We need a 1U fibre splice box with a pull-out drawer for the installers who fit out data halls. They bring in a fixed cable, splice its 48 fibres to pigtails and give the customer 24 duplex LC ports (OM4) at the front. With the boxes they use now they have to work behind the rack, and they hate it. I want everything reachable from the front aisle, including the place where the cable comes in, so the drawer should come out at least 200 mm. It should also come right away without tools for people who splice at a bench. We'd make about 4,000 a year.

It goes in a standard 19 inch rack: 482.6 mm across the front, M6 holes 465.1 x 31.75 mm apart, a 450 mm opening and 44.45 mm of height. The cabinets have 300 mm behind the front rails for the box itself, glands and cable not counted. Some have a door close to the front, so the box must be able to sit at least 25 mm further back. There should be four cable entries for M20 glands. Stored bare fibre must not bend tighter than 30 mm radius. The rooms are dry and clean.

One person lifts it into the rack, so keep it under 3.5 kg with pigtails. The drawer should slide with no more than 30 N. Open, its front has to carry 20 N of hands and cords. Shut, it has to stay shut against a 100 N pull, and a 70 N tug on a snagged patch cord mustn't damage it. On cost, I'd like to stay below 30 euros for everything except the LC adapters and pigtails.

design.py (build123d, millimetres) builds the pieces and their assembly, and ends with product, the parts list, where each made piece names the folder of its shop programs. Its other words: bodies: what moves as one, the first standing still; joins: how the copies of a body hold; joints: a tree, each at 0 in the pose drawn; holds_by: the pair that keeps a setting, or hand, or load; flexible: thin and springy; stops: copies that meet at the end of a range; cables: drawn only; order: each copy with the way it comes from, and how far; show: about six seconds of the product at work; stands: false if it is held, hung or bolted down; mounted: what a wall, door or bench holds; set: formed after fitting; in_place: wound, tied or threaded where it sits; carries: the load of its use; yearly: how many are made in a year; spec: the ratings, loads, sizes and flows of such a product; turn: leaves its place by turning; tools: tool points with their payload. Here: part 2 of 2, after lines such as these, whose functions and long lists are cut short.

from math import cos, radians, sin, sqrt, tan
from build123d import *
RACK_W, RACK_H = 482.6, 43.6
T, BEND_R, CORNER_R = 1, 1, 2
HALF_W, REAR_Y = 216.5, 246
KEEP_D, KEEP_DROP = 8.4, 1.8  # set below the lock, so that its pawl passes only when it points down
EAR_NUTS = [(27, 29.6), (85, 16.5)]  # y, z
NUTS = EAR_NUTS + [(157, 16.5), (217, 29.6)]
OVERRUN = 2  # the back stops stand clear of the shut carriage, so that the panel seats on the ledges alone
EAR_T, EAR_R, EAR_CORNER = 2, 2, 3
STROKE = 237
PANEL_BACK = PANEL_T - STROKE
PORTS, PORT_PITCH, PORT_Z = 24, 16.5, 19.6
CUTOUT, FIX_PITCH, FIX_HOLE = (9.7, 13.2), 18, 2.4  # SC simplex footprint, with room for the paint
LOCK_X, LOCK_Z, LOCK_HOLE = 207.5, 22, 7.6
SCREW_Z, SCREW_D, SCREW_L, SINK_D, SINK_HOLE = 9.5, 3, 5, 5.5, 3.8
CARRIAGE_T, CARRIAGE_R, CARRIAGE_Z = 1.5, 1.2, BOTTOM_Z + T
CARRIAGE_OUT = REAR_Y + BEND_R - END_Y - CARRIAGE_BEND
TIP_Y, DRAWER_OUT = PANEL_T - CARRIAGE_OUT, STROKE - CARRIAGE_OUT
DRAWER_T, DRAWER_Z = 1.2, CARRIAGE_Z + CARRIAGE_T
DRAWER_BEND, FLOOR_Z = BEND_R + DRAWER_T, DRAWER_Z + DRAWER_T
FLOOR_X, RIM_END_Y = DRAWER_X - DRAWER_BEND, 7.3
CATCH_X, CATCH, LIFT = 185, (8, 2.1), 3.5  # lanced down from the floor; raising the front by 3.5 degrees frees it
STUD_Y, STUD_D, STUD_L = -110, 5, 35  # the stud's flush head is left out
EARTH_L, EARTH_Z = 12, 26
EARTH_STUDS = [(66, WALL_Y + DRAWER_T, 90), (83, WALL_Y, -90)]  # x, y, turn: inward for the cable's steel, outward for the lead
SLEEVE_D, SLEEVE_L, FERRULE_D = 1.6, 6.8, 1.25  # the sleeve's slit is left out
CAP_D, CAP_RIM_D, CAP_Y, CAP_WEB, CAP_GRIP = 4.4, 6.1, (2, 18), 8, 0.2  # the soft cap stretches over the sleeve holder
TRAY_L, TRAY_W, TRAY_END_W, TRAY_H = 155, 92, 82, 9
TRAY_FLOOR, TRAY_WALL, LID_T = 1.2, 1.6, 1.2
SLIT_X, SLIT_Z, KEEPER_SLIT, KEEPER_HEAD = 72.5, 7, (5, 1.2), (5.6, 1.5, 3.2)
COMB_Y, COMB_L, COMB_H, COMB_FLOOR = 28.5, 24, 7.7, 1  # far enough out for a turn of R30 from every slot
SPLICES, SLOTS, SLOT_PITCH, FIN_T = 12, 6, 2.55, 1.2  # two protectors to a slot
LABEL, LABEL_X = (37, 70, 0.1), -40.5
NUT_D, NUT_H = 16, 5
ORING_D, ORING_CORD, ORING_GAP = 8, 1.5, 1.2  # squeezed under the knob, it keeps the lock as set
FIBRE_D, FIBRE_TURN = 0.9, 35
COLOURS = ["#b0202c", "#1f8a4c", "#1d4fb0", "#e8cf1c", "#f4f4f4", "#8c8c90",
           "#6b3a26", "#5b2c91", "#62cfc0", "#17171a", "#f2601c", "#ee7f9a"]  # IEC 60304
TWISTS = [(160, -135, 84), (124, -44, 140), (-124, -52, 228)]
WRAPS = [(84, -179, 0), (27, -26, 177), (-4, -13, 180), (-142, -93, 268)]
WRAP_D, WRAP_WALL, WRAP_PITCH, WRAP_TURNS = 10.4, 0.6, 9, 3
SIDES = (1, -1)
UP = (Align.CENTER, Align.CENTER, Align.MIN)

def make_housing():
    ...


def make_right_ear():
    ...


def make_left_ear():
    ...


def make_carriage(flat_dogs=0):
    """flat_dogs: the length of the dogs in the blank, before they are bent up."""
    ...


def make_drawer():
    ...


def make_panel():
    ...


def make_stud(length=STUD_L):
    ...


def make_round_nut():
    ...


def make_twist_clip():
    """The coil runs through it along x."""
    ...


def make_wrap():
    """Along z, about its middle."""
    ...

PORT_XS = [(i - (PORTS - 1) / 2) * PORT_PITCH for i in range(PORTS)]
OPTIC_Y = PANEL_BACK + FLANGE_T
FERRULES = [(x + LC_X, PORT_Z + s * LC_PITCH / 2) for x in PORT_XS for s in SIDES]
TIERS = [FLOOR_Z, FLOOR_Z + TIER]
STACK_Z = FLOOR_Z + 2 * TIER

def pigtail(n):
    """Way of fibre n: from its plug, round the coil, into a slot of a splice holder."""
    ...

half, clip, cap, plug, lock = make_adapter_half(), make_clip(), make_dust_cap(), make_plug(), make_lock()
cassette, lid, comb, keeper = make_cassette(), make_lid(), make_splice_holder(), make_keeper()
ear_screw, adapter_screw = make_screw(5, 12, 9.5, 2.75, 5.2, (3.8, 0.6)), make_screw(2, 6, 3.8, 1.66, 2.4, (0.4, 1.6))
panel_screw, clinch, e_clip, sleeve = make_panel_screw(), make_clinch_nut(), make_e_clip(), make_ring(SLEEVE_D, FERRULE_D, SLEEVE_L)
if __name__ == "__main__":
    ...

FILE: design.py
    o_ring, twist, wrap = Torus((ORING_D + ORING_CORD) / 2, ORING_CORD / 2), make_twist_clip(), make_wrap()
    earth_stud = make_stud(EARTH_L)
    FRONT = (90, 0, 0)

    assembly = Compound(children=[
        Location() * make_housing(),  # Housing-1
        Location() * make_right_ear(),  # Right ear-1
        Location() * make_left_ear(),  # Left ear-1
        *[Location((s * (HALF_W - T), y, z), (0, -90 * s, 0)) * clinch for s in SIDES for y, z in NUTS],  # Clinch nut
        *[Location((s * (HALF_W + EAR_T), y, z), (0, 90 * s, 0)) * ear_screw for s in SIDES for y, z in EAR_NUTS],  # Ear screw
        Location() * make_carriage(),  # Carriage-1
        Location() * make_drawer(),  # Drawer-1
        Location((0, STUD_Y, DRAWER_Z)) * make_stud(),  # Stud-1
        *[Location((x, y, EARTH_Z), (turn, 0, 0)) * earth_stud for x, y, turn in EARTH_STUDS],  # Earth stud
        Location((0, -STROKE, 0)) * make_panel(),  # Front panel-1
        *[Location((s * LOCK_X, -STROKE, SCREW_Z), FRONT) * panel_screw for s in SIDES],  # Panel screw
        *[Location((s * LOCK_X, -STROKE, LOCK_Z)) * lock for s in SIDES],  # Lock
        *[Location((s * LOCK_X, -STROKE - ORING_GAP / 2, LOCK_Z), FRONT) * o_ring for s in SIDES],  # Friction ring
        *[Location((s * LOCK_X, PANEL_BACK, LOCK_Z), (-90, 0, -90)) * e_clip for s in SIDES],  # E-clip
        *[Location((x, OPTIC_Y, PORT_Z), (turn, 0, 0)) * half for turn in (180, 0) for x in PORT_XS],  # Adapter half
        *[Location((x, OPTIC_Y + SLEEVE_L / 2, z), FRONT) * sleeve for x, z in FERRULES],  # Sleeve
        *[Location((x, OPTIC_Y, PORT_Z), (180, 0, 0)) * clip for x in PORT_XS],  # Adapter clip
        *[Location((x, -STROKE, PORT_Z + s * FIX_PITCH / 2), FRONT) * adapter_screw for x in PORT_XS for s in SIDES],  # Adapter screw
        *[Location((x, OPTIC_Y - CAP_Y[0], z), FRONT) * cap for x, z in FERRULES],  # Dust cap
        *[Location((x, OPTIC_Y, z)) * plug for x, z in FERRULES],  # Pigtail plug
        *[Location((0, STUD_Y, z)) * cassette for z in TIERS],  # Cassette
        *[Location((0, STUD_Y + s * COMB_Y, z + TRAY_FLOOR)) * comb for z in TIERS for s in SIDES],  # Splice holder
        *[Location((s * SLIT_X, STUD_Y + s * (TRAY_END_W / 2 - 0.1), z + SLIT_Z), 90 + 90 * s) * keeper for z in TIERS for s in SIDES],  # Fibre keeper
        *[Location((0, STUD_Y, z + TRAY_H)) * lid for z in TIERS],  # Cassette lid
        Location((LABEL_X, STUD_Y, STACK_Z)) * Box(*LABEL, align=UP),  # Label-1
        Location((0, STUD_Y, STACK_Z)) * make_round_nut(),  # Round nut-1
        *[Location((x, y, FLOOR_Z), heading) * twist for x, y, heading in TWISTS],  # Twist clip
        *[Location((x, y, FLOOR_Z + WRAP_D / 2), heading) * Rot(Y=90) * wrap for x, y, heading in WRAPS],  # Spiral wrap
    ])


def copies(name, last, first=1):
    return [f"{name}-{i}" for i in range(first, last + 1)]


GREY, BEIGE = "#d4d6d8 paint", "#bdbab2 plastic"
FIBRES = 2 * PORTS
LOCKS = [(1, 1, "right lock"), (2, -1, "left lock")]
ADAPTER = "LC duplex adapter OM4, SC simplex flange"
product = {
    "name": "1U fibre splice box with pull-out drawer, 24 LC duplex",
    "yearly": 4000,
    "pieces": {
        "Housing": {"folder": "housing", "material": "steel DC01", "finish": GREY},
        "Right ear": {"folder": "right_ear", "material": "steel DC01", "finish": GREY},
        "Left ear": {"folder": "left_ear", "material": "steel DC01", "finish": GREY},
        "Carriage": {"folder": "carriage", "material": "galvanised steel DX51D", "finish": "zinc steel", "set": True},  # with a dry coat of PTFE lacquer
        "Drawer": {"folder": "drawer", "material": "steel DC01", "finish": GREY},
        "Front panel": {"folder": "front_panel", "material": "steel DC01", "finish": GREY},
        "Lock": {"folder": "lock", "material": "PA6-GF30", "finish": "black plastic"},
        "Cassette": {"folder": "cassette", "material": "ABS", "finish": BEIGE},
        "Cassette lid": {"folder": "cassette_lid", "material": "ABS", "finish": BEIGE},
        "Splice holder": {"folder": "splice_holder", "material": "ABS", "finish": BEIGE},
        "Fibre keeper": {"folder": "fibre_keeper", "material": "PA6", "finish": "black plastic"},
        "Clinch nut": {"bought": "CLINCH M5"},
        "Stud": {"bought": "STUD M5x35"},
        "Earth stud": {"bought": "STUD M5x12"},
        "Ear screw": {"bought": "ISO7380 M5x12", "finish": "zinc steel"},  # these sizes, but with a cross recess
        "Adapter screw": {"bought": "TAPPING 2x6"},
        "Panel screw": {"bought": "undercut flat-head screw M3x5, cross recess", "material": "steel", "finish": "zinc steel",
                        "threads": [{"male": True, "d": SCREW_D, "pitch": 0.5, "from": [0, 0, -0.9], "to": [0, 0, -SCREW_L]}]},
        "E-clip": {"bought": "DIN6799 4"},
        "Friction ring": {"bought": "ORING 8x1.5"},
        "Round nut": {"bought": "round polyamide nut M5, 16 x 5", "material": "PA6", "finish": "#d2bf88 plastic",
                      "threads": [{"male": False, "d": STUD_D, "pitch": 0.8, "from": [0, 0, NUT_H], "to": [0, 0, 0]}]},
        "Adapter half": {"bought": ADAPTER, "material": "PBT V0", "finish": "#c22f7c plastic", "grams": 1.3},
        "Sleeve": {"bought": ADAPTER, "material": "ceramic", "finish": "white ceramic", "grams": 0.03},
        "Adapter clip": {"bought": ADAPTER, "material": "stainless spring steel 301", "finish": "stainless steel", "grams": 0.2, "flexible": True},
        "Dust cap": {"bought": "LC adapter dust cap", "material": "LDPE", "finish": "white plastic", "grams": 0.15, "flexible": True},
        "Pigtail plug": {"bought": "LC pigtail OM4, 0.9 mm x 2 m", "material": "PBT", "finish": "#c22f7c plastic", "grams": 3},
        "Label": {"bought": "self-adhesive label 70 x 37", "material": "paper", "finish": "#e6e9f4 plastic", "grams": 0.3},
        "Twist clip": {"bought": "self-adhesive twist-lock cable clip 11", "material": "PA6", "finish": "#e6e6de plastic", "grams": 1.5},
        "Spiral wrap": {"bought": "spiral wrap 9 x 36", "material": "LDPE", "finish": "clear", "grams": 0.5, "flexible": True},  # held by the fibres that it is wound on
    },
    "bodies": {
        "housing": ["Housing-1"],
        "carriage": ["Carriage-1"],
        "drawer": ["Drawer-1", "Stud-1", "Front panel-1", "Label-1", "Round nut-1"] + [c for name, count in {
            "Earth stud": 2,
            "Panel screw": 2, "Friction ring": 2, "Adapter half": FIBRES, "Sleeve": FIBRES, "Adapter clip": PORTS,
            "Adapter screw": FIBRES, "Dust cap": FIBRES, "Pigtail plug": FIBRES, "Cassette": 2, "Cassette lid": 2,
            "Splice holder": 4, "Fibre keeper": 4, "Twist clip": 3, "Spiral wrap": 4}.items() for c in copies(name, count)],
        "right lock": ["Lock-1", "E-clip-1"],
        "left lock": ["Lock-2", "E-clip-2"],
    },
    "joins": [
        *[[nut, "Housing-1", "press"] for nut in copies("Clinch nut", 8)],
        ["Stud-1", "Drawer-1", "press"],
        *[[stud, "Drawer-1", "press"] for stud in copies("Earth stud", 2)],
        *[[f"Dust cap-{n + 1}", f"Adapter half-{n // 2 + 1}", "press"] for n in range(FIBRES)],
        *[[f"Pigtail plug-{n + 1}", f"Adapter half-{n // 2 + PORTS + 1}", "snap"] for n in range(FIBRES)],
        *[[f"{name}-{n + 1}", f"Cassette-{n // 2 + 1}", "snap"] for name in ("Splice holder", "Fibre keeper") for n in range(4)],
        *[[base, "Drawer-1", "glue"] for base in copies("Twist clip", 3)],
        ["Label-1", "Cassette lid-2", "glue"],
    ],
    "joints": [
        {"name": "carriage", "type": "slide", "on": "housing", "moves": "carriage", "at": [0, 0, CARRIAGE_Z], "axis": [0, 1, 0],
         "range": [0, CARRIAGE_OUT + OVERRUN]},
        {"name": "drawer", "type": "slide", "on": "carriage", "moves": "drawer", "at": [0, 0, DRAWER_Z], "axis": [0, 1, 0],
         "range": [0, DRAWER_OUT]},
        *[{"name": name, "type": "hinge", "on": "drawer", "moves": name, "at": [s * LOCK_X, -STROKE, LOCK_Z], "axis": [0, -s, 0],
           "range": [0, 90], "holds_by": [f"Friction ring-{i}", f"Lock-{i}"]} for i, s, name in LOCKS],
    ],
    "stops": [*[{"joint": "carriage", "at": at, "between": ["Carriage-1", "Housing-1"]} for at in (0, CARRIAGE_OUT + OVERRUN)],
              {"joint": "drawer", "at": 0, "between": ["Drawer-1", "Carriage-1"]},
              {"joint": "drawer", "at": DRAWER_OUT, "between": ["Front panel-1", "Carriage-1"]},
              *[{"joint": name, "at": at, "between": [f"Lock-{i}", "Front panel-1"]} for i, _, name in LOCKS for at in (0, 90)]],
    # The rest of each 2 m pigtail, stripped to its 0.25 coating, lies looped in its cassette and is left out
    "cables": [{"d": FIBRE_D, "finish": f"{COLOURS[n % SPLICES]} plastic", "through": pigtail(n)} for n in range(FIBRES)],
    "order": [
        {"put": ["Housing-1"]},
        {"put": copies("Clinch nut", 4), "from": [-1, 0, 0], "travel": 10},
        {"put": copies("Clinch nut", 8, 5), "from": [1, 0, 0], "travel": 10},
        {"put": ["Carriage-1"], "from": [0, -1, 0], "travel": 150},
        # Each adapter comes from its supplier as one unit
        *[{"group": f"adapter {i}", "steps": [
            {"put": [f"Adapter half-{i + PORTS}"]},
            {"put": copies("Sleeve", 2 * i, 2 * i - 1), "from": [0, -1, 0], "travel": 8},
            {"put": [f"Adapter half-{i}"], "from": [0, -1, 0], "travel": 8},
            {"put": [f"Adapter clip-{i}"], "from": [-1, 0, 0], "travel": 12}]} for i in range(1, PORTS + 1)],
        {"group": "front", "steps": [
            {"put": ["Front panel-1"]},
            *[{"put": [f"@adapter {i}"], "from": [0, 1, 0], "travel": 25} for i in range(1, PORTS + 1)],
            {"put": copies("Adapter screw", FIBRES), "from": [0, -1, 0], "travel": 20},
            {"put": copies("Friction ring", 2), "from": [0, -1, 0], "travel": 20},
            {"put": copies("Lock", 2), "path": [[0, -2.9, 0], [0, 0, KEEP_DROP - 0.1], [0, -20, 0]]},
            {"put": copies("E-clip", 2), "from": [0, 0, 1], "travel": 10}]},
        {"group": "tray", "steps": [
            {"put": ["Drawer-1"]},
            {"put": ["Stud-1"], "from": [0, 0, -1], "travel": 40},
            {"put": ["Earth stud-1"], "from": [0, 1, 0], "travel": 20},
            {"put": ["Earth stud-2"], "from": [0, -1, 0], "travel": 20},
            {"put": ["@front"], "from": [0, -1, 0], "travel": 30},
            {"put": copies("Panel screw", 2), "from": [0, -1, 0], "travel": 20},
            {"put": copies("Twist clip", 3), "from": [0, 0, 1], "travel": 45},
            {"put": copies("Pigtail plug", FIBRES), "from": [0, 1, 0], "travel": 16},
            {"put": copies("Spiral wrap", 4), "in_place": "wound"},
            # The fibres' ends are laid into each cassette before its keepers and lid
            *[step for i in (1, 2) for step in (
                {"put": [f"Cassette-{i}"], "from": [0, 0, 1], "travel": 45},
                {"put": copies("Splice holder", 2 * i, 2 * i - 1), "from": [0, 0, 1], "travel": 45},
                {"put": [f"Fibre keeper-{2 * i - 1}"], "from": [0, 1, 0], "travel": 25},
                {"put": [f"Fibre keeper-{2 * i}"], "from": [0, -1, 0], "travel": 25},
                {"put": [f"Cassette lid-{i}"], "from": [0, 0, 1], "travel": 45})],
            {"put": ["Label-1", "Round nut-1"], "from": [0, 0, 1], "travel": 45},
            *[{"put": copies("Dust cap", FIBRES)[row::2], "from": [0, -1, 0], "travel": 20} for row in (0, 1)]]},

        # The finished drawer goes in, and comes out for bench work, with its front raised
        {"put": ["@tray"], "turn": {"at": [0, RIM_END_Y, DRAWER_Z], "axis": [-1, 0, 0], "angle": LIFT}, "from": [0, -1, 0], "travel": 140},
        {"put": ["Right ear-1"], "from": [1, 0, 0], "travel": 10},
        {"put": ["Left ear-1"], "from": [-1, 0, 0], "travel": 10},
        {"put": copies("Ear screw", 2), "from": [1, 0, 0], "travel": 20},
        {"put": copies("Ear screw", 4, 3), "from": [-1, 0, 0], "travel": 20},
    ],

    "show": [{"move": {"carriage": CARRIAGE_OUT, "drawer": DRAWER_OUT}, "seconds": 2}, {"move": {"right lock": 90, "left lock": 90}, "seconds": 1},
             {"move": {"right lock": 0, "left lock": 0}, "seconds": 1}, {"move": {"carriage": 0, "drawer": 0}, "seconds": 2}],
    "carries": [{"on": ["Front panel-1"], "newtons": 20}],
    "stands": False,
    "mounted": ["Right ear-1", "Left ear-1"],
    "spec": {"mates": [["Right ear-1", "rack 19 1U"], ["Adapter half-1", "LC adapter"]],
             "size": [RACK_W, None, RACK_H], "grams": 3000,
             "ip": 20,  # only when shut, with glands or blanks in the four entries
             "loads": [{"joint": "drawer", "newtons": 100}, {"on": "Adapter half-12", "newtons": 70, "way": [0, -1, 0]}],
             "swap": {"pull": [0, -1, 0], "grip": "Lock-1", "release": "right lock", "tools": False}},  # both locks are turned, and the front is raised at the stop
}
